**Product: heavy-duty tracked robot chassis**

**Who needs it and why**
- We build special vehicles in small numbers and sell through dealers.
- Dealers' customers mount cameras, sensors or tools on a carrier that goes where people should not.
- Dealers drill the deck to suit each payload, and do repairs with ordinary tools.

**Duty**
- Payload 100 kg, centre up to 150 mm above the deck
- Slope 40° empty, 30° laden
- Step 180 mm, a common stair riser
- Top speed 1.6 m/s; rated track pull 2.2 kN in total
- 48 V supply, 3 kW rated drive power
- 2.5 h of mixed work per charge

**Size and mass**
- Passes a 900 mm doorway
- At most 1,250 mm long and 550 mm high without payload
- At least 110 mm ground clearance between the tracks
- Free protected space inside for customer electronics: 250 x 250 x 250 mm
- Mass 170 kg

**Environment and safety**
- Mud, rain and hosing down: IP66
- Full rated power in still air at 40 °C
- Radio control; emergency stop on the machine that also holds it on a slope
- Payload data over CAN, five-pin M12 socket

**Service**
- Track tension set from outside
- A dealer changes a track without taking the running gear off

**Business**
- 150 a year
- Works cost at most €9,000, for a list price near €20,000
- At most €10,000 for tooling of our own

**Design reasoning**

## What the slopes ask of the drive

I expect about 190 kg empty and 290 kg laden, and allow 10% of the ground load for rolling.

- Empty at 40°: 192 × 9.81 × sin 40° = 1,211 N, plus 144 N rolling.
- Laden at 30°: 292 × 9.81 × sin 30° = 1,432 N, plus 248 N rolling.

The rated 2.2 kN covers both. Skid steering needs one motor per track, so each gives 1,500 W.

## A sealed box between two track modules

| Choice | Taken | Alternative, and why it loses |
|---|---|---|
| Motor position | Along each wall, right-angle gearbox | Across the hull: motor, brake and encoder alone are 194 mm long, more than the 191 mm half-width |
| Sprocket drive | Chain in a swinging rear arm | Gearbox on the sprocket axis, 134 mm up: its 108 mm flange reaches down to 80 mm, below the 110 mm clearance |
| Battery | In the nose | Behind the free bay: 21 kg moved 281 mm back shifts the centre of mass 31 mm rearward, which hurts on a step |
| Wheels and hull | Turned and folded, no patterns or dies of our own | Castings: patterns or dies for the hull and three idler sizes would compete for €10,000 |

The hull is 390 mm wide, with 150 mm tracks centred 290 mm from the middle. Its floor is 127 mm up and its deck 453 mm. Behind the battery lies the free bay. Motors fill the rear, with the power electronics on a shelf above them.

## From motor to track

Each motor gives 5.7 N m up to 2,500 rpm. Through 16:1 at 90% efficiency the sprocket gets 82 N m. The belt's cord runs at a radius of 74.5 mm, so each track pulls 82 / 0.0745 = 1,100 N. At 3,300 rpm the belt runs at 206 rpm × 0.468 m = 1.6 m/s.

The rear arm swings about the drive shaft, so the 190.5 mm between chain wheels stays constant. The 14-tooth wheels have a pitch radius of 35.7 mm. At the 200 N m peak the chain pulls 5.6 kN, against a strength of 35 kN. Eccentric bearing housings adjust it.

The gearbox is rated at 200 N m. A 12 N m brake on each motor holds about 190 N m at the sprocket, or 2.6 kN per track.

## Keeping the belt on the ground

Four road wheels a side sit in pairs on rockers. Two bogie arms carry the rockers, with one damper floating between the arms, so the wheels share load. The bogies lift 35 mm, and the front and rear arms about 40 mm. The bogie spring's 785 N preload acts on a 47.3 mm lever against 114 mm at the rocker, which gives 326 N per arm. The empty robot therefore sits near the start of its travel.

The rear arm's ties meet a tongue of the side plate at both ends of travel, so track pull does not load its damper at the rest position. Fully lifted, that arm stretches the belt by 0.7%, and the cord pulls about 2.9 kN.

Road wheels run between two rows of lugs with 3 mm to spare each side. Idlers are pairs of discs outside the lugs.

Facing uphill with a high load centred midway between lower idlers and sprockets, the robot settles back at about 28° onto the belt's rising rear run. A cross engraved in the rear lid therefore shows dealers where to centre the load, 100 mm ahead of that point, and the handbook explains it. That shifts the common centre 100 × 100 / 292 = 34 mm, where at most 603 × (tan 30° − tan 28°) = 28 mm is needed. It leaves less in hand downhill, where the stop's 1.2 m/s² makes 30° act like 36°. By estimate the empty robot's centre lies 274 mm behind the lower idlers' axis and 229 mm up. With the load on the mark, the common centre lies (192 × 274 + 100 × 264) / 292 = 271 mm behind and (192 × 229 + 100 × 603) / 292 = 357 mm up. That leaves 271 − 357 × tan 36° = 12 mm, which the give of the front springs can use up, so the robot may tip forward.

## Materials and processes at 150 a year

| Pieces | Material | Process and what it asks |
|---|---|---|
| Hull | 304; 3 mm shell, 4 mm walls | Laser, fold, weld; mount bosses machined after welding |
| Lids | 5052, 6 mm | Laser, load mark engraved in the rear one; flat, so dealers can drill them |
| Lid gasket | EPDM foam | Cut from sheet |
| Arm and side plates | S355, mostly 6 mm | Laser; pivot and pin holes bored or reamed |
| Wheels, housings, caps | 6061-T6 | Turn, some milling; anodise |
| Shafts and damper pins | 42CrMo4 | Turn; shafts ground |
| Axles, ties, spacers | C45 | Turn; axles ground |
| Shelf; its rails | 5052; 1050 | Laser; rails also folded |
| Springs | Spring steel | Coil |

Stainless steel keeps the hull from rusting where stones chip its coating, at a cost in mass. Tracks, motors, gearboxes, dampers, bearings, chain and all electrics but the controller board are bought.

A 981 N load at the middle of the 370 x 396 mm rear hatch bends its lid about 0.0123 × 981 × 370² / 1.39×10⁶ = 1.2 mm, taking the edges as held level but free to tilt. The 30 x 8 mm crossbar under the seam also bends, which adds to that. The load mark lies only 62 mm behind this bar. Carrying the whole load alone, with its ends free to tilt, the bar would sag 981 × 370³ / (48 × 193,000 × 1,280) = 4.2 mm.

## Water out, heat out

One 3 mm gasket lies under both lids, and steel limiters stop its squeeze at 2 mm. Lip seals close the drive shafts, and O-rings their mounts.

Blowing outside air over the drivers would need openings in the hull. Each driver, losing about 45 W, instead sits over an aluminium rail whose 170 mm upright leg spreads heat over the wall.

The 48 V, 60 Ah battery feeds a fuse, breaker, contactor and two drivers. The stop button opens a safety relay: the drivers ramp down, the brakes set, and power is cut after 1.5 s. Cables stay in the hull, except short resistor leads on its outer walls. No cable or hose is fixed to the running gear.

## Building and servicing it

1. Weld, machine and coat the hull.
2. Build each module on the bench, lay on the belt, then add the idler discs.
3. On each side, screw the braking resistor and its socket to the wall, bolt on the module, then lower the geared motor through the rear hatch.
4. Fit rails, tail fittings, shelf, cables and battery; close the lids.

To change a track, the dealer removes guard and chain cover, draws back the tension fork and takes off three outer discs. The fork's four bolts are reached from outside once the guard is off; a spanner reaches the tension screw's head under the guard's lower edge.

## Check against the brief

| Target | Verdict |
|---|---|
| Payload 100 kg | Not shown: the lid is worked above, but not together with the crossbar; full vehicle to be tested |
| 40° empty | Pull met: 1,355 N of 2,200; grip and stability to be tested |
| 30° laden | Pull met: 1,680 N of 2,200. Steady stance facing uphill with the load at full height met by calculation, but only with the load on the deck's mark: 34 mm of shift for the 28 needed. Centred midway, it settles back at about 28°. Grip and the other directions to be tested, with the stop downhill, where only about 12 mm is in hand and the robot may tip forward |
| 180 mm step | Empty: to be tested. Laden: missed, by estimate |
| 1.6 m/s; 2.2 kN | Speed met by calculation. Pull not shown: 2 × 1,100 N leaves nothing in hand, and the 90% efficiency is assumed. Full pull holds to 1.2 m/s |
| 48 V, 3 kW | Met: two 1,500 W motors |
| 2.5 h | To be tested; 2.88 kWh allows 1.15 kW on average |
| 900 mm doorway | Met: 801 mm over the cover screws |
| Length, height | Met: about 1,107 and 492 mm over the antenna |
| Ground clearance | Under the standing hull, where it is measured: met empty, 127 mm; about 115 mm laden, to be measured. A full bump takes it briefly to about 92 mm. Missed at the lower idlers' hub caps, which stand 7.5 mm beyond the belts' inner edges and 58 mm above ground |
| Internal space | Met: 280 long, 302 wide, 295 high under the seam nuts. The opening between battery and crossbar is only 217 mm long, so a single 250 mm box goes in with the battery lifted out |
| 170 kg | Missed: estimated 192 kg |
| IP66 | To be tested; holes that dealers drill in the lids need sealing washers, which the model lacks so far |
| Full power at 40 °C | To be tested; drivers estimated at 83 °C, with cut-back expected near 85 °C, which is too close for an estimate |
| Stop and slope holding | Provided; to be tested |
| Radio, CAN socket | Receiver and five-pin M12 socket fitted; a two-stick hand transmitter to match the receiver isn't in the model yet and has to be chosen. Range to be tested |
| Tension and track change | Provided, both with the guard's five screws taken out first; to be tried by a dealer |
| 150 a year | Processes suit this volume |
| Cost and tooling | Not shown: before release, parts and labour have to be costed against €9,000, and weld jigs and any track mould against €10,000 |

The mass estimate is hull 48, side frames 68, tracks 14, drives 28, battery 21 and electrics 13 kg. The excess comes from a welded stainless hull and steel arms.

Other trade-offs remain:

- The chain covers hang outside the tracks, 77 mm above ground.
- With a full battery, the resistors take only 400 W, so a laden 30° descent slows to about 0.3 m/s.

To be done next; none of it is in the model below yet, and all of it holds up its release:

1. Try the stop on a 30° descent with a high load on the mark, the robot roped from uphill in case it tips forward. If it does, laden descents have to be slower and the stop's ramp gentler.
2. For the laden step, work out longer tracks: 1,250 − 1,107 = 143 mm is free, but they add mass and resist turning.
3. Shorten the hull-side lower idlers' hubs by 7.5 mm. Each disc's two bearings then sit 9.8 − 7.5 = 2.3 mm apart, or 12.3 mm between centres. With a quarter of the laden weight on one idler, a grip of 0.8 pushes a disc sideways with 292 × 9.81 / 4 × 0.8 = 573 N at its 64 mm rim. That loads each bearing with 573 × 64 / 12.3 = 3.0 kN, against 1.9 kN now and a static rating near 3.3 kN. Too little is left for knocks, so a bearing that takes more tilt has to be found first.
4. Ask the buyer whether 192 kg, plus what 2 adds, will do. If not, an aluminium hull has to be worked out, which dents sooner.
5. Work out the heat in the closed hull, with the losses of motors and gearboxes counted in. If the drivers gain no margin, they need thicker rails or fins outside.
6. Work out lid and crossbar together with the load on the mark, and deepen the bar if they sag too far.
7. Get the losses of gearbox and chain at rated load. If they exceed 10%, a stronger motor is needed.

design.py (build123d, millimetres) builds the pieces and their assembly, and ends with product, the parts list, where each made piece names the folder of its shop programs. Its other words: bodies: what moves as one, the first standing still; joins: how the copies of a body hold; joints: a tree, each at 0 in the pose drawn; stops: copies that meet at the end of a range; loops: pins that close a linkage; couples: gears, screws, belts and cables; rolls: how it runs on the floor; springs: their two ends; cables: drawn only; order: each copy with the way it comes from, and how far; show: about six seconds of the product at work; along: threaded on before the wire is fixed; bends: pressed aside as the other moves; carries: the load of its use; yearly: how many are made in a year; spec: the ratings, loads, sizes and flows of such a product; drives: what moves each axis; tools: tool points with their payload. Part 1 of 4:

FILE: design.py
"""Heavy-duty tracked robot chassis: a sealed hull between two sprung track modules."""

import math
from collections import defaultdict, namedtuple

from build123d import *


# x runs across, y rearward from the lower front idler, z up. Points of the side view are (y, z).
# In a track module, u is the distance outward from the middle of its track.

# Hull
DECK, FLOOR, HULL_HALF = 453, 127, 195
NOSE_Y, CREASE_Z, NOSE_RAKE = -215, 327, 26
TAIL_Y, TAIL_Z, TAIL_SLOPE = 678, 310, 30
SHELL_T, SHELL_BEND, WALL_T = 3, 4, 4
INSIDE_HALF = HULL_HALF - WALL_T
LID_T, FLANGE_T = 6, 8
GASKET_T, GASKET_SET, LIMITER_D, LIMITER_GRIP = 3, 2, 12, 0.4  # closed-cell EPDM, squeezed by a third down to the steel limiters
LID_HALF, LID_FRONT, LID_SEAM, LID_REAR, LID_CORNER, SEAM_GAP = 220, -239, 187, 627, 10, 0.4
RIM_Z = DECK - LID_T - GASKET_SET - FLANGE_T
HATCH_HALF, HATCH_FRONT, HATCH_REAR, CROSSBAR_W, HATCH_CORNER = 185, -206, 598, 30, 8
LID_SCREW_INSET, LID_PITCH_ALONG, LID_PITCH_ACROSS = 10, 75, 70
LOAD_AHEAD, LOAD_MARK, LOAD_MARK_GAP = 100, (380, 80, 2, 0.5), 20  # the mark's length across and along, its line's width and depth, and the radius left plain
DOUBLER_Y, DOUBLER_Z, DOUBLER_T = (60, 370), (136, 222), 6
STIFFENER_Y, STIFFENER_H, STIFFENER_T = (239, 455, 615), 20, 6  # ahead of the motors, 6 under the gearboxes' necks, and behind them
NOSE_PLATE_W, NOSE_PLATE_LEGS, NOSE_PLATE_T = 360, (204, 94), 3  # down the rake and up from the crease
BOSS_D, BOSS_SPIGOT_D, BOSS_SPIGOT_L, BOSS_THREAD, BOSS_STOCK, BOSS_PLAY = 40, 34, 12, 21, 1.5, 0.2
EYE_X, EYE_Z = 170, 278
EYE_BOSS_D, EYE_BOSS_L, EYE_THREAD = 34, 27, (10, 17)
RATING_PLATE, RATING_AT = (110, 64, 1), (-88, 260)

# Fittings on the sloping tail: (x, distance up the slope)
ANTENNA_AT, POWER_AT, WINDOW_AT = (138, 85), (76, 78), (-114, 68)
STOP_AT, BREATHER_AT, BREAKER_AT, CHARGE_AT, DATA_AT = (0, 72), (35, 118), (-132, 68), (-90, 88), (-90, 48)
ANTENNA_D, BUTTON_D, CHARGE_D, DATA_D, BREATHER_D, OUTLET_D = 16, 22, 20, 16, 12, 20  # threads through the hull
WHIP_LEAN = 6  # below the line of the antenna's base
PANEL_THREADS = {"Antenna": (ANTENNA_D, 1.5, 16, 19, 2.8), "Power button": (BUTTON_D, 1, 32, 25, 3), "Stop button": (BUTTON_D, 1.5, 13, 27, 3),
                 "Charge socket": (CHARGE_D, 1.5, 16, 24, 3), "Data socket": (DATA_D, 1.5, 15, 19, 2.8),
                 "Breather": (BREATHER_D, 1.5, 10, 15, 2.8), "Resistor socket": (OUTLET_D, 1.5, 12, 24, 3)}  # diameter, pitch, length and nut
WINDOW, WINDOW_SCREWS, WINDOW_OPENING = (108, 104, 9), (96, 92), (84, 80)
FLAP_HINGE, FLAP_KNUCKLE, WINDOW_FOOT_D, WINDOW_GASKET_T = (46, 12.5), (6, 40), 8, 2.5
WINDOW_BOSS_D, WINDOW_BOSS_L, WINDOW_THREAD = 14, 13, (4, 7)
SEAL_T, SEAL_SET, SEAL_RIM = 2, 1.6, 3  # flat seals under the fittings
BREAKER, BREAKER_CUTOUT, BREAKER_SCREWS = (38, 64, 48), (22, 36), 52
BOOT, BOOT_HOOD, BOOT_WALL = (32, 62, 2), (26, 40, 14), 1.5  # over the breaker's lever

# Track
TRACK_X, TRACK_W, BELT_T, CLEATS = 290, 150, 11, 38
CLEAT_H, CLEAT_BASE, CLEAT_TOP, CLEAT_RAMP, BLOCK_BASE, BLOCK_TOP = 14, 20, 9, 18, 31, 28
LUG_H, LUG_BASE, LUG_TOP, LUG_IN, LUG_OUT, LUG_DRAFT, LUG_LEAD = 16, 28, 14, 21, 51, 3, 3
TREAD = BELT_T + CLEAT_H

# Wheels and pivots
UPPER_D, LOWER_D, ROLLER_D, ROAD_D, DRUM_D = 136, 128, 84, 68, 138
UPPER, LOWER, ROLLER = (-100, 212), (0, TREAD + LOWER_D / 2), (359, 319)
CARRIER_PIVOT, BOGIE_PIVOT, DRIVE = (100, 185), (326, 160), (549, 202)
BOGIE_REACH, ROCKER_SPAN, ROCKER_RISE, ROD_RISE, ROCKER_SWING = 114, 108, 12, 19, 15
ROCKER_Z = TREAD + ROAD_D / 2 + ROCKER_RISE
ROCKER_BOSS_R, ROCKER_ARCH, ROCKER_BAR = 11, 13, 6  # the lower bar lies this far under the pin, which is 17 above the lugs
COLLAR_D, COLLAR_L = 16, 9  # the front bogie arm rests on its lower stop, so that the hull cannot rock back
BUFFER_D, BUFFER_W, BUFFER_SET, BUFFER_GRIP = 50, 34, 7, 0.4  # the rear bogie arm's bump stop, and how far that arm squeezes it
CHAIN_PITCH, CHAIN_TEETH, CHAIN_LINKS = 15.875, 14, 38  # ISO 10190 size 520
ARM_L = CHAIN_PITCH * (CHAIN_LINKS - CHAIN_TEETH) / 2
SPROCKET_Y = 727
ARM_ANGLE = -math.degrees(math.acos((SPROCKET_Y - DRIVE[0]) / ARM_L))
SPROCKET_CLOCK = ARM_ANGLE + 360 / CHAIN_TEETH

# The plates of a module, by the u of their inner faces
PLATE_T, FORK_T, GUARD_T = 6, 10, 2
FRAME_U, SWING_U = 43, 58
ARM_GAP = 1.8  # between nested plates: a bush's flange, a shim and the end play
WIDE_U, NARROW_U, ROCKER_U = (round(FRAME_U - k * (PLATE_T + ARM_GAP), 1) for k in (1, 2, 3))
FORK_PLAY, FORK_STOCK = 0.2, 1  # at each side of the sliding fork, and on each face of its plates before they are milled
FORK_U = WIDE_U - FORK_PLAY - FORK_T
END_PLAY, SLIP, LOOSE = 0.3, 0.05, 0.6  # at each side of an arm; in turned fits; where cut or welded pieces meet
PRESS, BUSH_PLAY, SEAT_PRESS = 0.09, 0.15, 0.015  # a pressed bush closes by half its play; bearing seats are N7, shafts k5
FRAME_TIE, TIE_D = (164, 226), 16
GUARD_POSTS, GUARD_POST_D, GUARD_POST_L = [(139, 171), (193, 219), (315, 263), (377, 194), (450, 165)], 14, 25
GUARD_VENTS, VENT_L, VENT_W, BARB_L, BARB_PITCH = [(59, 237), (211, 171), (309, 237)], 70, 3, 14, 18

# Pivots
PIVOT_D, PIVOT_END_D, PIVOT_BORE, PIVOT_PILOT = 25, 20, 11, 10
BUSH_D, ROCKER_BUSH_D, SWING_BUSH_D = 27, 18, 65
BUSH_FLANGE_T, SWING_FLANGE_T = 1, 2
SHIM_T, SWING_SHIM_T = 0.5, 1  # DIN 988; thinner or thicker ones take up the plates' tolerance
CAP_D, CAP_H, CAP_SEAT, CAP_BASE_D, CAP_BASE_H = 42, 11, 4, 62, 4
ROCKER_PIN_D, ROD_D = 16, 12
PILOT_D, ROD_PILOT_D = 12, 10  # the ends of pins, ties and rods, in reamed holes
TUBE_D, TUBE_BORE, TUBE_COLLAR, SWING_SPACER_D = 60, 42, (66, 2.5), 72

# Track tensioner
FORK_BOLT_AT, FORK_BOLT_PITCH, FORK_TRAVEL = (15, 186), (44, 24), 12
FORK_TUBE_D, FORK_SPIGOT_D, FORK_SPIGOT_L, NUT_PLATE = 18, 14, 4, (66, 46)
TENSION_NUT, THRUST_BAR, BAR_H, TAB_H, TENSION_BOLT_L = (12, 144), (-22, 144), 26, 14, 100

# Dampers
SHORT_DAMPER, LONG_DAMPER = 150, 190  # between the eyes
STROKES = {"Front": 26, "Middle": 33, "Rear": 11}
REAR_SPARE = 1  # at each end of that damper's stroke; the rear arm has stops of its own
BUMPER_D, BUMPER_L, BUMPER_SET = 22, 22, 10  # on the front and middle dampers' rods, squeezed so far at full stroke
DAMPER_SWING = {"Front": [0, 6], "Middle": [-18.7, 0], "Rear": [-10.1, 0]}  # about the body's eye, over the stroke
CARRIER_EYE, BOGIE_EYE, BOGIE_DAMPER_TILT, SWING_EYE = (0, 255), (236, 237), -17, (450, 280)
SWING_DAMPER_TILT = 176.5  # between the top roller's axle and the middle damper at full bump
EYE_D, EYE_W, EYE_BORE, SLEEVE_D, SLEEVE_BORE, ACCESS_D = 24, 13, 16, 20, 14, 20
JOURNAL_U = EYE_W / 2 + END_PLAY
SPRING_SEAT, LOCK_RING_D, LOCK_RING_T = 26, 34, 3
Coil = namedtuple("Coil", "name d wire turns fitted free")
COILS = {"Front": Coil("Front damper spring", 40, 6.5, 7, 98, 104),  # 69 N/mm and 415 N: keeps the nose up on a descent
         "Middle": Coil("Middle damper spring", 42, 7.5, 10, 142, 152),  # 78 N/mm and 785 N: the empty robot's weight just lifts the bogies off their stops
         "Rear": Coil("Damper spring", 40, 6.5, 7, 98, 109)}  # 69 N/mm and 760 N

# Idlers and road wheels, on 6003 bearings
AXLE_D, WHEEL_BEARING_D, WHEEL_BEARING_W, AXLE_BODY_D, WHEEL_LIP_D = 17, 35, 10, 22, 30
WHEEL_U, RIM_W, RIM_T, WEB_T, DISH_R, HUB_D, HUB_W = 55, 18, 7, 7, 3, 62, 23.5
HUB_CAP_T, HUB_CAP_PCD, CAP_CLOCK = 4, 46, 25
HUB_BOSS_D, HUB_GAP, HUB_CAP_RECESS = 44, 2, 1.5  # a disc's boss holds its second bearing, this far off the plate
ROAD_W, ROAD_RECESS_D, ROAD_RECESS = 36, 52, 2
WHEEL_BEARING_U = WHEEL_U + RIM_W - WHEEL_BEARING_W
ROAD_BEARING_U = ROAD_W / 2 - ROAD_RECESS - WHEEL_BEARING_W
CLAMP_GAP, PLATE_GAP = 0.2, 0.5  # a shaft ends this far short of what its end screw clamps; more where a plate is among it

# Final drive: double-row 3205 bearings beside the chain, a 6005 behind the sprocket and a 6006 at the wall
SHAFT_D, SHAFT_BODY_D, DRIVE_BEARING_D, DRIVE_BEARING_W, DRIVE_BEARING_U = 25, 31, 47, 12, 52
OUTER_BEARING_D, OUTER_BEARING_W = 52, 20.6
WALL_BEARING_BORE, WALL_BEARING_D, WALL_BEARING_W = 30, 55, 13
SPINDLE_D, SPINDLE_STEP, SEAL_LEAD = 36, 3, 4  # the drive shaft's body, its step down to the 3205, and the 20 degree cone that opens the seal
BEARING_END_U = DRIVE_BEARING_U + DRIVE_BEARING_W
OUTER_BEARING_U = BEARING_END_U - OUTER_BEARING_W
KEY_W, KEY_H, KEY_DEPTH, KEYWAY_TOP, LONG_KEY, SHORT_KEY = 8, 7, 4, 15.8, 50, 28  # DIN 6885
DRUM_RECESS_D, DRUM_HUB_W, DRUM_HOLE_D, DRUM_HOLE_PCD = 84, 60, 16, 60
TEETH, TEETH_W, CREST_D, TIP_R, GULLET_R, MESH_PLAY = 8, 100, 136, 2, 11, 2  # of the track's sprocket; the play at each flank lets a lug roll in
HOUSING_D, HOUSING_FLANGE_D, HOUSING_FLANGE_T, HOUSING_PCD, HOUSING_LIP_D, CAP_RELIEF = 64, 84, 5, 74, 43, 2
ECCENTRIC, ECCENTRIC_ANGLE, ECCENTRIC_HOLES, HOUSING_COLLAR_D = 2, 120, 24, 56  # turned from hole to hole, the housings slacken the chain by 1 or take up 3
ARM_TIES = [(82, -28), (82, 28)]  # along and across the swing arm
CHAIN_U, TOOTH_W, CHAIN_HUB_D, CHAIN_WHEEL_L = 93, 5.8, 42, 29
CHAIN_HUB_U = CHAIN_U + TOOTH_W / 2 - CHAIN_WHEEL_L
SHAFT_END_U = CHAIN_U + TOOTH_W / 2 - CLAMP_GAP
END_WASHER_D, END_WASHER_T = 36, 5.5
COVER_W, COVER_H, COVER_T, COVER_POST_PITCH = 114, 25, 3, 42
SHIELD_POST_L, SHIELD_T, SHIELD_HOLE_D = 16, 2, 44
COVER_POST_L = COVER_H - COVER_T
MOUNT_D, MOUNT_T, MOUNT_CHAMFER, MOUNT_PCD, MOUNT_HUB_D, MOUNT_L = 148, 20, 10, 120, 76, 27  # the chamfer clears the belt's edge
MOUNT_SPIGOT_D, MOUNT_SPIGOT_L, MOUNT_LIP_D, TUBE_GRIP = 70, 14, 43, 18
SEAL_BORE, SEAL_D, SEAL_W, SEAL_DEPTH = 28, 47, 7, 7.5  # DIN 3760
ORING_BORE, ORING_CORD, ORING_GROOVE_W, ORING_GROOVE_H = 134, 3, 4, 2.3
CIRCLIP_GROOVE_D, CIRCLIP_GROOVE_W, CIRCLIP_T, TUBE_END_U = 55, 2.15, 2, 70  # DIN 472
TUBE_START_U = HULL_HALF + MOUNT_L - TUBE_GRIP - TRACK_X
SHAFT_START_U, GEARBOX_KEY_U, SEAL_TRACK_U = -170, -141, -110

# Geared motors
GEAR_RATIO, MOTOR_X, MOTOR_SETBACK = 16, 126, 120
MOTOR_FRAME, MOTOR_L, MOTOR_PCD, MOTOR_SPIGOT_D, MOTOR_SHAFT_D, MOTOR_FLANGE_T = 110, 130, 130, 95, 19, 12
BRAKE_D, BRAKE_L, BRAKE_PCD, BRAKE_BORE, ENCODER_PCD, ENCODER_BORE = 103, 42.8, 90, 14, 46, 8
GEARBOX_FLANGE_T, BRAKE_PLATE_T = 10, 3

# Battery: in the nose, so that the centre of mass passes the edge of a step
CRUSH = 30  # between the nose plate and the pack: the doubled nose yields at 12 kN, and takes 365 J in this space
BATTERY_W, BATTERY_REAR, BATTERY_TOP, BATTERY_LUG_T = 360, -45, 436, 4
BRACKET, BRACKET_T, BRACKET_Z, BRACKET_SCREW_X = 40, 6, 260, 172
BRACKET_Y, BRACKET_L, BRACKET_HOLES = -9, 60, (-15, 15)
PAD, PAD_SET, PAD_X, PAD_FLOOR = (40, 40, 8), 5.5, 140, 52  # on the floor, behind the bend to the raked nose
NOSE_PAD, PAD_RAKE = (40, 40, 35), (45, 180)  # up the nose plate, from that bend

# Equipment bay, behind a free bay of 280 x 300 x 300
RAIL_FOOT, RAIL_H, RAIL_T, RAIL_BEND, RAIL_CORNER = 125, 170, 5, 7, 6  # the foot reaches under a driver, the upright leg up to the flange
RAIL_Z, RAIL_SCREW_X, RAIL_NUT_D, RAIL_NUT_H = 261, 168, 8.7, 4  # clinch nuts M6 under the foot
RAIL_Y, RAIL_L, RAIL_HOLES = 413, 354, (-153, -51, 51, 153)
RAIL_STUDS = [(along, up) for along in (-120, -40, 40, 120) for up in (40, 145)]
STUD_L, STUD_FLANGE, STUD_HOLE_D = 12, (6.5, 1), 8  # ISO 13918 PT M5; the hole passes its flange
SHELF_HALF, SHELF_Y, SHELF_T = 177, (236, 480), 6  # passes between the studs
SHELF_Z = RAIL_Z + RAIL_T + SHELF_T
SHELF_SCREW_Y, *TRAY_POST_Y = (RAIL_Y + along for along in RAIL_HOLES[:3])
LEAD_WINDOW, LEAD_WINDOW_Y = (72, 40), 306
TRAY_Y, TRAY_T, TRAY_POST_L = (340, 474), 2, 60
TRAY_Z, TRAY_POST_STUD = SHELF_Z + TRAY_POST_L + TRAY_T, SHELF_T + RAIL_T + RAIL_NUT_H
DRIVER, DRIVER_AT, DRIVER_SCREWS = (96, 136, 46), [(112, 408), (-112, 408)], (80, 126)
RELAY, RELAY_AT, RELAY_SCREWS = (98, 23, 110), (75, 260), 112
HOLD_UP, HOLD_UP_AT, HOLD_UP_SCREWS = (98, 44, 56), (-75, 260), 112
CONVERTER_AT, CONVERTER_SCREWS = (0, 382), 88
CONTACTOR_AT, CONTACTOR_SCREWS = (0, 446), 68
FUSE_AT, FUSE_SCREWS = (-132, 405), 44
BRANCH_AT, BRANCH_SCREWS = (-26, 458), 48
RECEIVER_AT, RECEIVER_SCREWS = (130, 400), 44
BOARD, BOARD_AT, BOARD_POST_L = (130, 80, 1.6), (15, 400), 8
BOARD_HOLES = [(x, y) for x in (-60, 0, 60) for y in (-35, 35)]
BOARD_PLUGS = {"supply": (-46, 31), "stop": (-30, 31), "button": (-14, 31), "contactor": (18, 31), "left brake": (42, 31),
               "right brake": (-42, -31), "drivers": (-18, -31), "data": (18, -31), "receiver": (42, -31), "battery": (56, 12)}

# Braking resistors: outside the walls, in the open air behind the tracks
RESISTOR, RESISTOR_AT, RESISTOR_SCREWS = (136, 60, 21), (92, 252), 150
RESISTOR_BOSS_D, RESISTOR_BOSS_L, RESISTOR_THREAD = 14, 13, (4, 7)  # the air gap keeps their heat off the hull
OUTLET_AT, OUTLET_H, OUTLET_L = (208, RESISTOR_AT[1]), 26, 20  # the angled socket in the wall: its mouth's height and length

# Metric screws: pitch, tap drill and clearance hole
PITCH = {3: 0.5, 4: 0.7, 5: 0.8, 6: 1, 8: 1.25, 10: 1.5}
CORE = {3: 2.5, 4: 3.3, 5: 4.2, 6: 5, 8: 6.8, 10: 8.5}
CLEAR = {3: 3.4, 4: 4.5, 5: 5.5, 6: 6.6, 8: 9, 10: 11}
SNUG = 0.4  # over a spigot, in cut holes that place a tube or boss
LEAD_IN = 0.5
# Blind threads (size, depth)
IDLER_THREAD, PIN_THREAD, ROD_THREAD = (10, 22), (8, 18), (6, 17)
HUB_THREAD, SHAFT_THREAD, MOUNT_THREAD = (4, 10), (6, 17), (8, 13)

UP = (Align.CENTER, Align.CENTER, Align.MIN)
DOWN = (Align.CENTER, Align.CENTER, Align.MAX)


# ---------------------------------------------------------------- geometry of the side view

def polar(start, length, angle):
    return start[0] + length * math.cos(math.radians(angle)), start[1] + length * math.sin(math.radians(angle))


def relative(point, origin):
    return (point[0] - origin[0], point[1] - origin[1], *point[2:])


def turned(point, pivot, angle):
    y, z = relative(point, pivot)
    return polar(pivot, math.hypot(y, z), math.degrees(math.atan2(z, y)) + angle)


def on_arm(along, across=0):
    """A point of the swing arm."""
    return polar(polar(DRIVE, along, ARM_ANGLE), across, ARM_ANGLE + 90)


def bolt_circle(centre, pcd, start=45, count=4):
    return [polar(centre, pcd / 2, start + 360 * k / count) for k in range(count)]


def grid(centre, pitches):
    return [(centre[0] + i * pitches[0] / 2, centre[1] + j * pitches[1] / 2) for i in (-1, 1) for j in (-1, 1)]


def pair(centre, pitch):
    return [(centre[0] + i * pitch / 2, centre[1]) for i in (-1, 1)]


def wraps(circles):
    """For a band that runs anticlockwise round circles (x, y, r): where it meets each, and how far it wraps it. A negative radius is a hollow."""
    normals = [math.degrees(math.atan2(b[1] - a[1], b[0] - a[0]) - math.acos((a[2] - b[2]) / math.dist(a[:2], b[:2])))
               for a, b in zip(circles, circles[1:] + circles[:1])]
    return [(normals[k - 1], (normals[k] - normals[k - 1]) % 360 - 360 * (c[2] < 0)) for k, c in enumerate(circles)]


def outline(circles, origin=(0, 0)):
    """The sketch that such a band encloses."""
    circles = [relative(c, origin) for c in circles]
    arcs = [[polar(c, c[2], start + part * sweep) for part in (0, 0.5, 1)] for c, (start, sweep) in zip(circles, wraps(circles))]
    with BuildSketch(mode=Mode.PRIVATE) as sketch:
        with BuildLine():
            for arc, following in zip(arcs, arcs[1:] + arcs[:1]):
                ThreePointArc(*arc)
                Line(arc[2], following[0])
        make_face()
    return sketch.sketch


def section(*corners):
    """Half the section of a turned piece, from corners (diameter, z) or (diameter, z, chamfer)."""
    points = []
    for k, corner in enumerate(corners):
        here, before, after = (Vector(c[0] / 2, c[1]) for c in (corner, corners[k - 1], corners[(k + 1) % len(corners)]))
        points += [here + (to - here).normalized() * corner[2] for to in (before, after)] if len(corner) > 2 else [here]
    with BuildSketch(Plane.XZ, mode=Mode.PRIVATE) as sketch:
        with BuildLine():
            Polyline(*points, close=True)
        make_face()
    return sketch.sketch


def pilot_depth(d, depth):
    return depth + 3 * PITCH[d]


def tapped_hole(d, depth):
    """A blind thread along -z, with the tap drill's hole and point below it."""
    core = CORE[d]
    with BuildPart(mode=Mode.PRIVATE) as hole:
        revolve(section((0, 0), (d, 0), (d, -depth), (core, -depth), (core, -pilot_depth(d, depth)), (0, -pilot_depth(d, depth) - 0.3 * core)), axis=Axis.Z)
    return hole.part


def lift_limit(pivot, eye, anchor, stroke):
    """The angle by which an arm rises until its damper has used up its stroke."""
    lever, reach = math.dist(pivot, eye), math.dist(pivot, anchor)
    angle = lambda length: math.degrees(math.acos((lever ** 2 + reach ** 2 - length ** 2) / (2 * lever * reach)))
    return round(angle(math.dist(eye, anchor)) - angle(math.dist(eye, anchor) - stroke), 2)


SPROCKET = on_arm(ARM_L)
LOAD_Y = round((LOWER[0] + SPROCKET_Y) / 2) - LOAD_AHEAD  # keeps a high load from settling back on a climb
ROCKERS = {way: (BOGIE_PIVOT[0] + way * BOGIE_REACH, ROCKER_Z) for way in (-1, 1)}  # -1 front, 1 rear
RODS = {way: (y, z + ROD_RISE) for way, (y, z) in ROCKERS.items()}
ROAD_WHEELS = {way: pair((y, z - ROCKER_RISE), ROCKER_SPAN) for way, (y, z) in ROCKERS.items()}
BOGIE_EYES = {-1: BOGIE_EYE, 1: polar(BOGIE_EYE, LONG_DAMPER, BOGIE_DAMPER_TILT)}
CARRIER_ANCHOR, SWING_ANCHOR = polar(CARRIER_EYE, SHORT_DAMPER, 0), polar(SWING_EYE, SHORT_DAMPER, SWING_DAMPER_TILT)
SWING_LIFT = lift_limit(DRIVE, SWING_EYE, SWING_ANCHOR, STROKES["Rear"])
BOGIE_LIFT = round(lift_limit(BOGIE_PIVOT, BOGIE_EYES[1], BOGIE_EYES[-1], STROKES["Middle"]) / 2, 2)  # of each arm: 35 at the wheels
BUFFER_AT = polar(turned(RODS[1], BOGIE_PIVOT, BOGIE_LIFT), (ROD_D + BUFFER_D) / 2 - BUFFER_SET, 90)
HOUSING_AT = polar(SPROCKET, -ECCENTRIC, ARM_ANGLE + ECCENTRIC_ANGLE)
FORK_BOLTS = grid(FORK_BOLT_AT, FORK_BOLT_PITCH)
COVER_POSTS = [ARM_L / 2 + k * COVER_POST_PITCH for k in (-1, 0, 1)]
BELT_WHEELS = [(*SPROCKET, DRUM_D / 2), (*ROLLER, ROLLER_D / 2), (*UPPER, UPPER_D / 2), (*LOWER, LOWER_D / 2), (*ROAD_WHEELS[1][1], ROAD_D / 2)]

HULL_PROFILE = [(NOSE_Y, RIM_Z), (NOSE_Y, CREASE_Z), (NOSE_Y + (CREASE_Z - FLOOR) * math.tan(math.radians(NOSE_RAKE)), FLOOR),
                (TAIL_Y, FLOOR), (TAIL_Y, TAIL_Z), (TAIL_Y - (RIM_Z - TAIL_Z) * math.tan(math.radians(TAIL_SLOPE)), RIM_Z)]
SHELL_NORMALS = [0, NOSE_RAKE, 90, 180, 180 + TAIL_SLOPE]  # the way each face looks into the hull
TAIL_HOLES = [(ANTENNA_AT, ANTENNA_D + 0.3), (POWER_AT, BUTTON_D + 0.3), (STOP_AT, BUTTON_D + 0.3), (CHARGE_AT, CHARGE_D + 0.3), (DATA_AT, DATA_D + 0.3),
              (BREATHER_AT, BREATHER_D + 0.3), *[(at, CLEAR[4]) for at in grid(WINDOW_AT, WINDOW_SCREWS)],
              *[((BREAKER_AT[0], BREAKER_AT[1] + s * BREAKER_SCREWS / 2), CLEAR[3]) for s in (-1, 1)]]
SHELF_THREADS = [*(p for at in DRIVER_AT for p in grid(at, DRIVER_SCREWS)), *pair(RELAY_AT, RELAY_SCREWS), *pair(HOLD_UP_AT, HOLD_UP_SCREWS),
                 *pair(CONVERTER_AT, CONVERTER_SCREWS), *pair(CONTACTOR_AT, CONTACTOR_SCREWS)]
BATTERY_SCREWS = [(s * BRACKET_SCREW_X, BRACKET_Y + along) for s in (-1, 1) for along in BRACKET_HOLES]
WALL_STUDS = [(RAIL_Y + along, RAIL_Z + up) for along, up in RAIL_STUDS]
BOSS_L = TRACK_X - FRAME_U - PLATE_T - HULL_HALF
BOARD_POSTS = [(BOARD_AT[0] + x, BOARD_AT[1] + y) for x, y in BOARD_HOLES]
TRAY_NUTS = pair(FUSE_AT, FUSE_SCREWS) + pair(BRANCH_AT, BRANCH_SCREWS) + pair(RECEIVER_AT, RECEIVER_SCREWS)
CHAIN_KEY_U = SHAFT_END_U - SHORT_KEY / 2
CHAIN_KEYWAY = (CHAIN_KEY_U + KEY_W / 4, SHORT_KEY + 1.5 * KEY_W)  # open at the shaft's end, for a square-ended key
# Keyways (middle, length) on the +x and the -x side. Two keys in a chain wheel bear 52 MPa at rated torque.
DRIVE_KEYS = {1: [(GEARBOX_KEY_U, LONG_KEY), CHAIN_KEYWAY], -1: [CHAIN_KEYWAY]}
SPROCKET_KEYS = {side: [(0, LONG_KEY), CHAIN_KEYWAY] for side in (1, -1)}
LID_SCREW_X = LID_HALF - LID_SCREW_INSET
LID_ENDS = [LID_FRONT + LID_SCREW_INSET, LID_REAR - LID_SCREW_INSET]
RIM_SCREWS = ([(s * LID_SCREW_X, y) for s in (-1, 1) for y in LID_ENDS + [LID_SEAM + k * LID_PITCH_ALONG for k in range(-5, 6)]]
              + [(k * LID_PITCH_ACROSS, y) for y in LID_ENDS for k in range(-2, 3)])
SEAM_SCREWS = [(k * LID_PITCH_ACROSS, LID_SEAM) for k in range(-2, 3)]


def belt_stations():
    """Where each cleat and its pair of lugs stand on the belt's inner face, and the way they point; the sprocket's teeth fall midway between lugs."""
    cords = [(y, z, r + BELT_T / 2) for y, z, r in BELT_WHEELS]
    turns = wraps(cords)
    legs = []
    for k, (wheel, (start, sweep)) in enumerate(zip(cords, turns)):
        following = cords[(k + 1) % len(cords)]
        run = math.dist(polar(wheel, wheel[2], start + sweep), polar(following, following[2], start + sweep))
        legs.append((wheel, start, math.radians(sweep) * wheel[2], run))
    length = sum(arc + run for _, _, arc, run in legs)
    first = math.radians((SPROCKET_CLOCK + 180 / TEETH - turns[0][0]) % (360 / TEETH)) * cords[0][2]
    stations = []
    for k in range(CLEATS):
        s = (first + k * length / CLEATS) % length
        for wheel, start, arc, run in legs:
            if s <= arc + run:
                angle = start + math.degrees(min(s, arc) / wheel[2])
                stations.append((polar(polar(wheel, wheel[2] - BELT_T / 2, angle), max(s - arc, 0), angle + 90), angle))
                break
            s -= arc + run
    return stations


def nose_foot(inset):
    """The bend between raked nose and floor, that far inside the hull's outer face."""
    return polar(HULL_PROFILE[2], inset / math.cos(math.radians(90 - NOSE_RAKE) / 2), (90 + NOSE_RAKE) / 2)


def on_wall(side, at, height=0):
    """A place on a side wall, with z pointing out of the hull and x rearward."""
    return Location(Plane(origin=(side * (HULL_HALF + height), *at), x_dir=(0, 1, 0), z_dir=(side, 0, 0)))


def on_tail(at, height=0):
    """A place on the sloping tail, with z pointing out of the hull and y up the slope."""
    slope = Plane(origin=(0, TAIL_Y, TAIL_Z), x_dir=(-1, 0, 0), z_dir=(0, math.cos(math.radians(TAIL_SLOPE)), math.sin(math.radians(TAIL_SLOPE))))
    return Location(slope) * Pos(-at[0], at[1], height)


def on_stern(x, z, height=0):
    """A place on the upright tail, with z pointing out of the hull."""
    return Location(Plane(origin=(x, TAIL_Y + height, z), x_dir=(-1, 0, 0), z_dir=(0, 1, 0)))


# ---------------------------------------------------------------- hull

def make_hull_shell():
    """Nose, floor and tail: one bent strip between the side walls."""
    with BuildPart() as shell:
        with BuildSketch(Plane.YZ):
            with BuildLine():
                FilletPolyline(*HULL_PROFILE, radius=SHELL_BEND + SHELL_T)
                inner = [polar(HULL_PROFILE[0], SHELL_T, 0)]
                for corner, before, after in zip(HULL_PROFILE[1:-1], SHELL_NORMALS, SHELL_NORMALS[1:]):
                    inner.append(polar(corner, SHELL_T / math.cos(math.radians(after - before) / 2), (before + after) / 2))
                inner.append(polar(HULL_PROFILE[-1], SHELL_T, SHELL_NORMALS[-1]))
                FilletPolyline(*inner, radius=SHELL_BEND)
                Line(HULL_PROFILE[0], inner[0])
                Line(HULL_PROFILE[-1], inner[-1])
            make_face()
        extrude(amount=INSIDE_HALF, both=True)
        for at, d in TAIL_HOLES:
            with Locations(on_tail(at)):
                Cylinder(d / 2, 4 * SHELL_T, mode=Mode.SUBTRACT)
        with Locations(on_tail(BREAKER_AT)):
            Box(*BREAKER_CUTOUT, 4 * SHELL_T, mode=Mode.SUBTRACT)
        with Locations(on_stern(-EYE_X, EYE_Z), on_stern(EYE_X, EYE_Z)):
            Cylinder(CLEAR[10] / 2, 4 * SHELL_T, mode=Mode.SUBTRACT)
    return shell.part


def make_side_wall():
    with BuildPart() as wall:
        with BuildSketch() as flat:
            Polygon(*HULL_PROFILE, align=None)
            fillet(flat.vertices().filter_by(lambda v: v.Y < RIM_Z - 1), SHELL_BEND + SHELL_T)
            with Locations(CARRIER_PIVOT, BOGIE_PIVOT):
                Circle((BOSS_SPIGOT_D + SNUG) / 2, mode=Mode.SUBTRACT)
            with Locations(DRIVE):
                Circle(MOUNT_SPIGOT_D / 2 + LOOSE, mode=Mode.SUBTRACT)
            with Locations(*bolt_circle(DRIVE, MOUNT_PCD)):
                Circle(CLEAR[8] / 2, mode=Mode.SUBTRACT)
            with Locations(OUTLET_AT):
                Circle((OUTLET_D + SNUG) / 2, mode=Mode.SUBTRACT)
        extrude(amount=WALL_T)
    return wall.part


def make_nose_plate():
    """Doubles the nose in front of the battery; its crease is the x axis, and its long leg runs down the rake along y"""
    (long, short), up = NOSE_PLATE_LEGS, 180 - NOSE_RAKE
    outer = [(long, 0), (0, 0), polar((0, 0), short, up)]
    inner = [(long, NOSE_PLATE_T), polar((0, 0), NOSE_PLATE_T / math.cos(math.radians(NOSE_RAKE) / 2), up / 2), polar(outer[2], NOSE_PLATE_T, up - 90)]
    with BuildPart() as plate:
        with BuildSketch(Plane.YZ):
            with BuildLine():
                FilletPolyline(*outer, radius=SHELL_BEND + NOSE_PLATE_T)
                FilletPolyline(*inner, radius=SHELL_BEND)
                Line(outer[0], inner[0])
                Line(outer[2], inner[2])
            make_face()
        extrude(amount=NOSE_PLATE_W / 2, both=True)
    return plate.part


def make_wall_doubler():
    """Spreads the load of the two mount bosses over the wall"""
    with BuildPart() as doubler:
        with BuildSketch():
            with Locations((sum(DOUBLER_Y) / 2, sum(DOUBLER_Z) / 2)):
                RectangleRounded(DOUBLER_Y[1] - DOUBLER_Y[0], DOUBLER_Z[1] - DOUBLER_Z[0], 15)
            with Locations(CARRIER_PIVOT, BOGIE_PIVOT):
                Circle((BOSS_SPIGOT_D + SNUG) / 2, mode=Mode.SUBTRACT)
        extrude(amount=DOUBLER_T)
    return doubler.part


def make_floor_stiffener():
    with BuildPart() as stiffener:
        with BuildSketch() as flat:
            Rectangle(2 * (INSIDE_HALF - DOUBLER_T - 10), STIFFENER_H, align=(Align.CENTER, Align.MIN))
            chamfer(flat.vertices().group_by(Axis.Y)[-1], STIFFENER_H / 2)
        extrude(amount=STIFFENER_T)
    return stiffener.part


def boss_blank(length):
    with BuildPart() as blank:
        revolve(section((0, -BOSS_SPIGOT_L), (BOSS_SPIGOT_D, -BOSS_SPIGOT_L, 1), (BOSS_SPIGOT_D, 0), (BOSS_D, 0), (BOSS_D, length), (0, length)), axis=Axis.Z)
    return blank.part


def mount_boss(bore):
    """Welded into the wall, then faced, bored and tapped from the drive's hole; takes the pilot of a pivot shaft and the module's bolt."""
    seat = BOSS_L - PIVOT_PILOT - 1
    with BuildPart() as boss:
        add(boss_blank(BOSS_L))
        revolve(section((0, seat), (bore, seat), (bore, BOSS_L - LEAD_IN), (bore + 2 * LEAD_IN, BOSS_L), (0, BOSS_L)), axis=Axis.Z, mode=Mode.SUBTRACT)
        with Locations((0, 0, seat)):
            add(tapped_hole(10, BOSS_THREAD), mode=Mode.SUBTRACT)
    return boss.part


def make_bogie_boss():
    """Locates the module."""
    return mount_boss(PIVOT_END_D)


def make_carrier_boss():
    """Its wider bore takes up the error in the pivots' spacing."""
    return mount_boss(PIVOT_END_D + BOSS_PLAY)


def blind_boss(d, length, thread):
    """Welded to the hull: a thread that lets no water in"""
    with BuildPart() as boss:
        revolve(section((0, 0), (d, 0, LEAD_IN), (d, -length, 1), (0, -length)), axis=Axis.Z)
        add(tapped_hole(*thread), mode=Mode.SUBTRACT)
    return boss.part


def make_eye_boss():
    return blind_boss(EYE_BOSS_D, EYE_BOSS_L, EYE_THREAD)


def make_window_boss():
    return blind_boss(WINDOW_BOSS_D, WINDOW_BOSS_L, WINDOW_THREAD)


def make_resistor_boss():
    return blind_boss(RESISTOR_BOSS_D, RESISTOR_BOSS_L, RESISTOR_THREAD)


def make_shelf_rail():
    """Carries the shelf on its foot, along x, and spreads a driver's heat over the wall, which is x = 0.
    One piece serves both walls, so the rearmost hole of the foot stays empty"""
    outer, inner = ([(RAIL_FOOT, t), (t, t), (t, RAIL_H)] for t in (0, RAIL_T))
    with BuildPart() as rail:
        with BuildSketch(Plane.XZ):
            with BuildLine():
                FilletPolyline(*outer, radius=RAIL_BEND + RAIL_T)
                FilletPolyline(*inner, radius=RAIL_BEND)
                Line(outer[0], inner[0])
                Line(outer[2], inner[2])
            make_face()
        extrude(amount=RAIL_L / 2, both=True)
        fillet(rail.edges().filter_by(Axis.Z).group_by(Axis.X)[-1] + rail.edges().filter_by(Axis.X).group_by(Axis.Z)[-1], RAIL_CORNER)
        with Locations(*[(INSIDE_HALF - RAIL_SCREW_X, along, RAIL_T) for along in RAIL_HOLES]):
            Hole(RAIL_NUT_D / 2, RAIL_T)
        with Locations(*[Location((RAIL_T, *p), (0, 90, 0)) for p in RAIL_STUDS]):
            Hole(STUD_HOLE_D / 2, RAIL_T)
    return rail.part


def make_battery_bracket():
    """Equal angle along z; its x leg carries the load."""
    with BuildPart() as bracket:
        with BuildSketch():
            Polygon((0, 0), (BRACKET, 0), (BRACKET, BRACKET_T), (BRACKET_T, BRACKET_T), (BRACKET_T, BRACKET), (0, BRACKET), align=None)
        extrude(amount=BRACKET_L / 2, both=True)
        with Locations(*[Location((INSIDE_HALF - BRACKET_SCREW_X, 0, z), (90, 0, 0)) for z in BRACKET_HOLES]):
            Cylinder(3, 3 * BRACKET_T, mode=Mode.SUBTRACT)  # M6
    return bracket.part


def rim_frame():
    """The deck's outline with its two hatches."""
    with BuildSketch(mode=Mode.PRIVATE) as frame:
        with Locations((0, (LID_FRONT + LID_REAR) / 2)):
            RectangleRounded(2 * LID_HALF, LID_REAR - LID_FRONT, LID_CORNER)
        for front, rear in ((HATCH_FRONT, LID_SEAM - CROSSBAR_W / 2), (LID_SEAM + CROSSBAR_W / 2, HATCH_REAR)):
            with Locations((0, (front + rear) / 2)):
                RectangleRounded(2 * HATCH_HALF, rear - front, HATCH_CORNER, mode=Mode.SUBTRACT)
    return frame.sketch


def make_top_flange():
    with BuildPart() as flange:
        extrude(rim_frame(), amount=FLANGE_T)
        with Locations(*RIM_SCREWS, *SEAM_SCREWS):
            Hole(CLEAR[6] / 2)
    return flange.part


def make_lid_gasket():
    with BuildPart() as gasket:
        extrude(rim_frame(), amount=GASKET_T)
        with Locations(*RIM_SCREWS, *SEAM_SCREWS):
            Hole((LIMITER_D - LIMITER_GRIP) / 2)
    return gasket.part


def lid(end):
    """One lid from the seam to its end; the seam's screws straddle both lids."""
    seam = LID_SEAM + math.copysign(SEAM_GAP / 2, end - LID_SEAM)
    with BuildPart() as plate:
        with BuildSketch() as flat:
            with Locations((0, (seam + end) / 2)):
                Rectangle(2 * LID_HALF, abs(end - seam))
            fillet(flat.vertices().filter_by(lambda v: abs(v.Y - end) < 1), LID_CORNER)
            with Locations(*RIM_SCREWS, *SEAM_SCREWS):
                Circle(CLEAR[6] / 2, mode=Mode.SUBTRACT)
        extrude(amount=LID_T)
    return plate.part


def make_front_lid():
    return lid(LID_FRONT)


def make_rear_lid():
    """An engraved cross, open in the middle, shows dealers where to centre the load"""
    across, along, width, depth = LOAD_MARK
    with BuildPart() as plate:
        add(lid(LID_REAR))
        with BuildSketch(Plane.XY.offset(LID_T)):
            with Locations((0, LOAD_Y)):
                Rectangle(across, width)
                Rectangle(width, along)
                Circle(LOAD_MARK_GAP, mode=Mode.SUBTRACT)
        extrude(amount=-depth, mode=Mode.SUBTRACT)
    return plate.part


def make_rating_plate():
    with BuildPart() as plate:
        with BuildSketch():
            RectangleRounded(*RATING_PLATE[:2], 3)
        extrude(amount=RATING_PLATE[2])
    return plate.part

def deck_plate(span, thickness, holes):
    with BuildPart() as plate:
        with BuildSketch():
            with Locations((0, sum(span) / 2)):
                RectangleRounded(2 * SHELF_HALF, span[1] - span[0], 6)
            for d, places in holes:
                with Locations(*places):
                    Circle(d / 2, mode=Mode.SUBTRACT)
        extrude(amount=thickness)
    return plate.part


def make_shelf():
    """Passes the drivers' heat down to the rails' feet; the motors' signal plugs pass its window"""
    with BuildPart() as shelf:
        add(deck_plate(SHELF_Y, SHELF_T, [(CLEAR[6], [(s * RAIL_SCREW_X, y) for s in (-1, 1) for y in (SHELF_SCREW_Y, *TRAY_POST_Y)]), (4, SHELF_THREADS)]))
        with BuildSketch():
            with Locations((0, LEAD_WINDOW_Y)):
                RectangleRounded(*LEAD_WINDOW, 8)
        extrude(amount=SHELF_T, mode=Mode.SUBTRACT)
    return shelf.part


def make_control_tray():
    return deck_plate(TRAY_Y, TRAY_T, [(CLEAR[6], [(s * RAIL_SCREW_X, y) for s in (-1, 1) for y in TRAY_POST_Y]),
                                       (4.2, BOARD_POSTS), (5.4, TRAY_NUTS)])  # clinch standoffs and nuts


def make_controller_board():
    with BuildPart() as board:
        with BuildSketch():
            RectangleRounded(*BOARD[:2], 3)
            with Locations(*BOARD_HOLES):
                Circle(1.6, mode=Mode.SUBTRACT)
        extrude(amount=BOARD[2])
    return board.part


# ---------------------------------------------------------------- track

def pad(base, top, height, root=3):
    """A tapered block along x, which stands on x = 0 and is rooted in the belt."""
    with BuildPart(mode=Mode.PRIVATE) as block:
        with BuildSketch(Plane.YZ):
            Rectangle(*base)
        with BuildSketch(Plane.YZ.offset(height)):
            Rectangle(*top)
        loft(ruled=True)
        with BuildSketch(Plane.YZ):
            Rectangle(*base)
        extrude(amount=-math.copysign(root, height))
    return block.part


def make_track():
    """Endless rubber belt from a track maker, plied and cured on a round drum with its aramid cord in the middle: ramped bars with a square block outside,
    a pair of drive lugs under each. Rated pull stretches it 0.3%, which brings the lugs to the sprocket's pitch."""
    with BuildPart() as cleat:
        with Locations((BELT_T, 0, 0)):
            add(pad((CLEAT_BASE, TRACK_W), (CLEAT_TOP, TRACK_W - 2 * CLEAT_RAMP), CLEAT_H))
            add(pad((BLOCK_BASE, BLOCK_BASE), (BLOCK_TOP, BLOCK_TOP), CLEAT_H))
    with BuildPart() as lug:
        add(pad((LUG_BASE, LUG_OUT - LUG_IN), (LUG_TOP, LUG_OUT - LUG_IN - 2 * LUG_DRAFT), -LUG_H))
        chamfer(lug.faces().sort_by(Axis.X)[0].edges().filter_by(Axis.Z), LUG_LEAD)
    with BuildPart() as track:
        extrude(outline([(y, z, r + BELT_T) for y, z, r in BELT_WHEELS]) - outline(BELT_WHEELS), amount=TRACK_W / 2, both=True)
        with Locations(*[Location(point, angle) for point, angle in belt_stations()]):
            add(cleat.part)
        with Locations(*[Location((*point, side * (LUG_IN + LUG_OUT) / 2), angle) for side in (-1, 1) for point, angle in belt_stations()]):
            add(lug.part)
    return track.part


# ---------------------------------------------------------------- plates of a track module

def link_plate(origin, edge, windows=(), holes=(), thickness=PLATE_T):
    """A cut plate about its pivot: edge and windows run round circles, holes are (diameter, places)."""
    with BuildPart() as plate:
        extrude(outline(edge, origin), amount=thickness)
        for window in windows:
            extrude(outline(window, origin), amount=thickness, mode=Mode.SUBTRACT)
        for d, places in holes:
            with Locations(*[relative(p, origin) for p in places]):
                Hole(d / 2)
    return plate.part


def stop_slot(radius, start, swing, d):
    """An arc slot about the origin, in which a pin of that diameter swings just so far."""
    play = math.degrees(LOOSE / radius)
    with BuildSketch(mode=Mode.PRIVATE) as slot:
        with BuildLine(mode=Mode.PRIVATE):
            path = CenterArc((0, 0), radius, start + play, swing - 2 * play)
        SlotArc(path, d + 2 * LOOSE)
    return slot.sketch


def arm_stop():
    """The side plate's tongue between the rear arm's ties, as circles for an outline: the upper tie takes the track's pull, the lower one the bumps."""
    low, high = Vector(ARM_TIES[0]).rotate(Axis.Z, SWING_LIFT).Y + TIE_D / 2, ARM_TIES[1][1] - TIE_D / 2
    return [(*on_arm(54, low - 8), -8), (*on_arm(88, (low + high) / 2), (high - low) / 2), (*on_arm(48, high + 8), -8)]


def make_side_plate():
    """The skeleton of a module, from the carrier's pivot to the drive tube, with a tower for the top roller.
    A notch stops the front bogie arm both ways, and a lobe carries the rear one's bump stop."""
    edge = [(*CARRIER_PIVOT, 32), (222, 137, -30), (*BOGIE_PIVOT, 24), (408, 128, -30), (*BUFFER_AT, 13), (484, 162, -18), (*DRIVE, 42), *arm_stop(), (*DRIVE, 42),
            (400, 222, -14), (*ROLLER, 20), (*SWING_ANCHOR, 13), (272, 266, 10), (248, 236, -14), (222, 223, 13), (180, 248, -14), (*CARRIER_ANCHOR, 13), (121, 233, -12)]
    windows = [[(152, 190, 7), (201, 198, 6)], [(233, 186, 4), (288, 176, 3), (234, 195, 4)],
               [(306, 204, 6), (332, 197, 5), (355, 206, 5), (354, 248, 5), (338, 246, 5)], [(399, 184, 5), (444, 191, 6)]]
    holes = [(PIVOT_END_D, [CARRIER_PIVOT, BOGIE_PIVOT]), (TUBE_D, [DRIVE]), (AXLE_D + 2 * SLIP, [ROLLER]),
             (PILOT_D, [CARRIER_ANCHOR, SWING_ANCHOR, FRAME_TIE, BUFFER_AT]), (6, GUARD_POSTS),
             (ACCESS_D, [BOGIE_EYES[1]])]  # lets out the screws of the middle damper's pin
    lever = Vector(relative(BOGIE_EYE, BOGIE_PIVOT))
    with BuildPart() as plate:
        add(link_plate(BOGIE_PIVOT, edge, windows, holes))
        extrude(stop_slot(lever.length, math.degrees(math.atan2(lever.Y, lever.X)) - BOGIE_LIFT, BOGIE_LIFT, COLLAR_D), amount=PLATE_T, mode=Mode.SUBTRACT)
    return plate.part


def make_carrier_plate():
    """Carries both front idlers; the tensioner's fork slides in its slots."""
    edge = [(*LOWER, 20), (52, 122, -30), (*CARRIER_PIVOT, 28), (28, 229, -15), (*CARRIER_EYE, 13), (-26, 227, -12), (-26, 206, 8), (-26, 158, 8)]
    slots = [[(y - FORK_TRAVEL, z, 5.25), (y + FORK_TRAVEL, z, 5.25)] for y, z in FORK_BOLTS]
    with BuildPart() as plate:
        add(link_plate(CARRIER_PIVOT, edge, slots, [(BUSH_D, [CARRIER_PIVOT]), (AXLE_D + 2 * SLIP, [LOWER]), (PILOT_D, [CARRIER_EYE])]))
        with Locations(relative(TENSION_NUT, CARRIER_PIVOT)):
            Box(FORK_T + LOOSE, TAB_H + LOOSE, 3 * PLATE_T, mode=Mode.SUBTRACT)
    return plate.part


def make_fork_plate():
    """Milled to thickness, so that the fork slides between the carrier's plates. The tension screw pushes on a bar between the heels of the two."""
    edge = [(*UPPER, 20), (*THRUST_BAR, 14), (-2, 154, -5), (*FORK_BOLTS[2], 14), (*FORK_BOLTS[3], 14)]
    with BuildPart() as plate:
        add(link_plate(UPPER, edge, holes=[(AXLE_D + 2 * SLIP, [UPPER]), (FORK_SPIGOT_D + SNUG, FORK_BOLTS)], thickness=FORK_T))
        with Locations(relative(THRUST_BAR, UPPER)):
            Box(FORK_T + LOOSE, TAB_H + LOOSE, 3 * FORK_T, mode=Mode.SUBTRACT)
    return plate.part


def make_nut_plate():
    """Takes the fork's four bolts on the hull's side, so that all are worked from outside"""
    with BuildPart() as plate:
        with BuildSketch():
            RectangleRounded(*NUT_PLATE, 10)
            with GridLocations(*FORK_BOLT_PITCH, 2, 2):
                Circle(5, mode=Mode.SUBTRACT)  # M10
        extrude(amount=FORK_T)
    return plate.part


def cross_bar(half, tab, thread=None):
    """A bar between two plates, with a tab in each"""
    with BuildPart() as bar:
        with BuildSketch():
            Rectangle(2 * (half - END_PLAY), BAR_H)
            Rectangle(2 * (half + tab - 1), TAB_H)
            if thread:
                Circle(thread / 2, mode=Mode.SUBTRACT)
        extrude(amount=FORK_T)
    return bar.part


def make_tension_nut():
    return cross_bar(WIDE_U, PLATE_T, 10)


def make_thrust_bar():
    return cross_bar(FORK_U, FORK_T)


def bogie_plate(way, hollow):
    """A bell crank: the slotted leg carries a rocker, the lever one end of the shared damper."""
    y, z = BOGIE_PIVOT
    edge = [(*ROCKERS[way], 13), (y, z, 26), (*BOGIE_EYES[way], 13), (y + way * hollow[0], z + hollow[1], -hollow[2]), (*RODS[way], 11)]
    slot = [(y + way * 88, z - 64, 7), (y + way * 36, z - 29, 8)]
    return link_plate(BOGIE_PIVOT, edge[::-way], [slot], [(BUSH_D, [BOGIE_PIVOT]), (PILOT_D, [ROCKERS[way], BOGIE_EYES[way]]), (ROD_PILOT_D, [RODS[way]])])


def make_front_bogie_plate():
    return bogie_plate(-1, (64, 3, 25))


def make_rear_bogie_plate():
    return bogie_plate(1, (64, -10, 14))


def make_rocker_plate():
    """Balances two road wheels; the arm's rod in the arc slot limits its swing. Between the wheels its lower bar is raised, so that a stair's nose can push the lugs up."""
    axles, hollow, sill = pair((0, -ROCKER_RISE), ROCKER_SPAN), 20, ROCKER_BAR - ROCKER_ARCH
    arch = [(s * 31, -ROCKER_ARCH - hollow, -hollow) for s in (-1, 1)]
    edge = [(*axles[0], ROCKER_BOSS_R), *arch, (*axles[1], ROCKER_BOSS_R), (0, 13, 18)]
    windows = [[(s * 19, sill + 3, 3), (s * 33, sill + 3, 3), (s * 19, 6, 3)][::s] for s in (-1, 1)]
    with BuildPart() as plate:
        add(link_plate((0, 0), edge, windows, [(ROCKER_BUSH_D, [(0, 0)]), (PILOT_D, axles)]))
        extrude(stop_slot(ROD_RISE, 90 - ROCKER_SWING, 2 * ROCKER_SWING, ROD_D), amount=PLATE_T, mode=Mode.SUBTRACT)
    return plate.part


def make_swing_plate():
    """Swings about the drive tube, so the chain keeps its length. A ring of threads under the housing's flange sets the eccentric"""
    edge = [(*DRIVE, 46), (*HOUSING_AT, 45), (*SWING_EYE, 13), (487, 222, -17)]
    return link_plate(DRIVE, edge, holes=[
        (SWING_BUSH_D, [DRIVE]), (HOUSING_D, [HOUSING_AT]), (5, bolt_circle(HOUSING_AT, HOUSING_PCD, ARM_ANGLE, ECCENTRIC_HOLES)),
        (PILOT_D, [SWING_EYE] + [on_arm(*p) for p in ARM_TIES]), (6, [on_arm(along) for along in COVER_POSTS])])


def make_guard():
    """Covers dampers and levers; cut back round the wheels, with three fishbone vents."""
    with BuildPart() as guard:
        with BuildSketch() as flat:
            Polygon((-4, 130), (296, 130), (311, 106), (341, 106), (356, 130), (520, 130), (520, 255), (400, 284), (359, 300), (311, 296), (-23, 259), align=None)
            for centre, radius in ((LOWER, 78), (ROLLER, 48), (DRIVE, 80)):
                with Locations(centre):
                    Circle(radius, mode=Mode.SUBTRACT)
            fillet(flat.vertices(), 3)
            for y, z in GUARD_VENTS:
                with Locations((y + VENT_L / 2, z)):
                    SlotCenterToCenter(VENT_L, VENT_W, mode=Mode.SUBTRACT)
                for k in range(4):
                    for angle in (-62, 62):
                        with Locations(polar((y + VENT_L - k * BARB_PITCH, z), BARB_L / 2, angle)):
                            SlotCenterToCenter(BARB_L, VENT_W, rotation=angle, mode=Mode.SUBTRACT)
            with Locations(*GUARD_POSTS):
                Circle(CLEAR[6] / 2, mode=Mode.SUBTRACT)
        extrude(amount=GUARD_T)
    return guard.part


def make_chain_cover():
    """A shallow pan along x, open toward the track; z = 0 is its outer face."""
    with BuildPart() as cover:
        with BuildSketch():
            SlotCenterToCenter(ARM_L, COVER_W)
        extrude(amount=COVER_H)
        with BuildSketch(Plane.XY.offset(COVER_T)):
            SlotCenterToCenter(ARM_L, COVER_W - 2 * COVER_T)
        extrude(amount=COVER_H, mode=Mode.SUBTRACT)
        with Locations(*[(along - ARM_L / 2, 0) for along in COVER_POSTS]):
            Hole(CLEAR[6] / 2)
    return cover.part


def make_chain_shield():
    """The cover's rim lies on it; it fits round the drive's hub and the bearing housing's collar"""
    return link_plate(DRIVE, [(*DRIVE, COVER_W / 2), (*SPROCKET, COVER_W / 2)], thickness=SHIELD_T,
                      holes=[(SHIELD_HOLE_D, [DRIVE]), (HOUSING_COLLAR_D + LOOSE, [HOUSING_AT]), (CLEAR[6], [on_arm(along) for along in COVER_POSTS])])


# ---------------------------------------------------------------- turned pieces

def sleeve(d, bore, length):
    with BuildPart() as ring:
        revolve(section((bore, 0, 0.3), (d, 0, 0.3), (d, length, 0.3), (bore, length, 0.3)), axis=Axis.Z)
    return ring.part


def tapped_pin(thread, *lengths):
    """A stepped pin with a thread in each end, from lengths (diameter, from z, to z)."""
    corners = [(0, lengths[0][1])]
    for k, (d, start, end) in enumerate(lengths):
        for z, beside in ((start, k - 1), (end, k + 1)):
            other = lengths[beside][0] if 0 <= beside < len(lengths) else 0
            corners.append((d, z, 0.3 if other else LEAD_IN) if d > other else (d, z))
    with BuildPart() as pin:
        revolve(section(*corners, (0, lengths[-1][2])), axis=Axis.Z)
        with Locations(Pos(0, 0, lengths[-1][2]), Location((0, 0, lengths[0][1]), (180, 0, 0))):
            add(tapped_hole(*thread), mode=Mode.SUBTRACT)
    return pin.part


def piloted_pin(thread, pilot, *lengths, reach=PLATE_T):
    """The same between two plates; a pilot enters each, and carries the load across."""
    low, high, end = lengths[0][1], lengths[-1][2], lengths[-1][2] + reach - PLATE_GAP
    return tapped_pin(thread, (pilot - SLIP, -end, low), *lengths, (pilot - SLIP, high, end))


def make_swing_spacer():
    return sleeve(SWING_SPACER_D, TUBE_D, SWING_U - SWING_FLANGE_T - END_PLAY - SWING_SHIM_T - FRAME_U - PLATE_T)


def make_pivot_shaft():
    """Spaces the side plates; its long end enters the hull's boss, and the module's bolt runs through it."""
    inner, outer = -FRAME_U - PLATE_T - PIVOT_PILOT, FRAME_U + PLATE_T - PLATE_GAP
    end, body = PIVOT_END_D - SLIP, PIVOT_D - BUSH_PLAY
    with BuildPart() as shaft:
        revolve(section((PIVOT_BORE, inner), (end, inner, 1), (end, -FRAME_U), (body, -FRAME_U, LEAD_IN), (body, FRAME_U, LEAD_IN), (end, FRAME_U),
                        (end, outer, LEAD_IN), (PIVOT_BORE, outer)), axis=Axis.Z)
    return shaft.part


def pivot_cap(*rim):
    with BuildPart() as cap:
        revolve(section((CLEAR[10], 0), *rim, (CAP_D, CAP_H, 2), (17, CAP_H, LEAD_IN), (17, CAP_SEAT), (CLEAR[10], CAP_SEAT)), axis=Axis.Z)
    return cap.part


def make_carrier_cap():
    return pivot_cap((CAP_BASE_D, 0), (CAP_BASE_D, CAP_BASE_H, 1), (CAP_D, CAP_BASE_H))


def make_bogie_cap():
    return pivot_cap((CAP_D, 0))


def idler_axle(shoulder):
    end = WHEEL_BEARING_U + WHEEL_BEARING_W - PLATE_GAP
    return tapped_pin(IDLER_THREAD, (AXLE_D, -end, -shoulder), (AXLE_BODY_D, -shoulder, shoulder), (AXLE_D, shoulder, end))


def make_upper_axle():
    return idler_axle(FORK_U)


def make_lower_axle():
    return idler_axle(WIDE_U)


def make_roller_axle():
    return idler_axle(FRAME_U)


def make_road_axle():
    end = ROCKER_U - CLAMP_GAP
    return piloted_pin(PIN_THREAD, PILOT_D, (AXLE_D, -end, -ROAD_BEARING_U), (AXLE_BODY_D, -ROAD_BEARING_U, ROAD_BEARING_U), (AXLE_D, ROAD_BEARING_U, end))


def axle_spacer(length):
    return sleeve(AXLE_BODY_D, AXLE_D + 2 * SLIP, length)


def bearing_gap(plate):
    """Between the two bearings of a disc, beside a plate whose outer face lies at that u."""
    return WHEEL_BEARING_U - plate - HUB_GAP - WHEEL_BEARING_W


def make_upper_spacer():
    return axle_spacer(bearing_gap(FORK_U + FORK_T))


def make_lower_spacer():
    return axle_spacer(bearing_gap(WIDE_U + PLATE_T))


def make_roller_spacer():
    """Between the top roller's bearings, and between every disc and its plate."""
    return axle_spacer(HUB_GAP)


def make_road_spacer():
    return axle_spacer(ROCKER_U - ROAD_BEARING_U - WHEEL_BEARING_W)
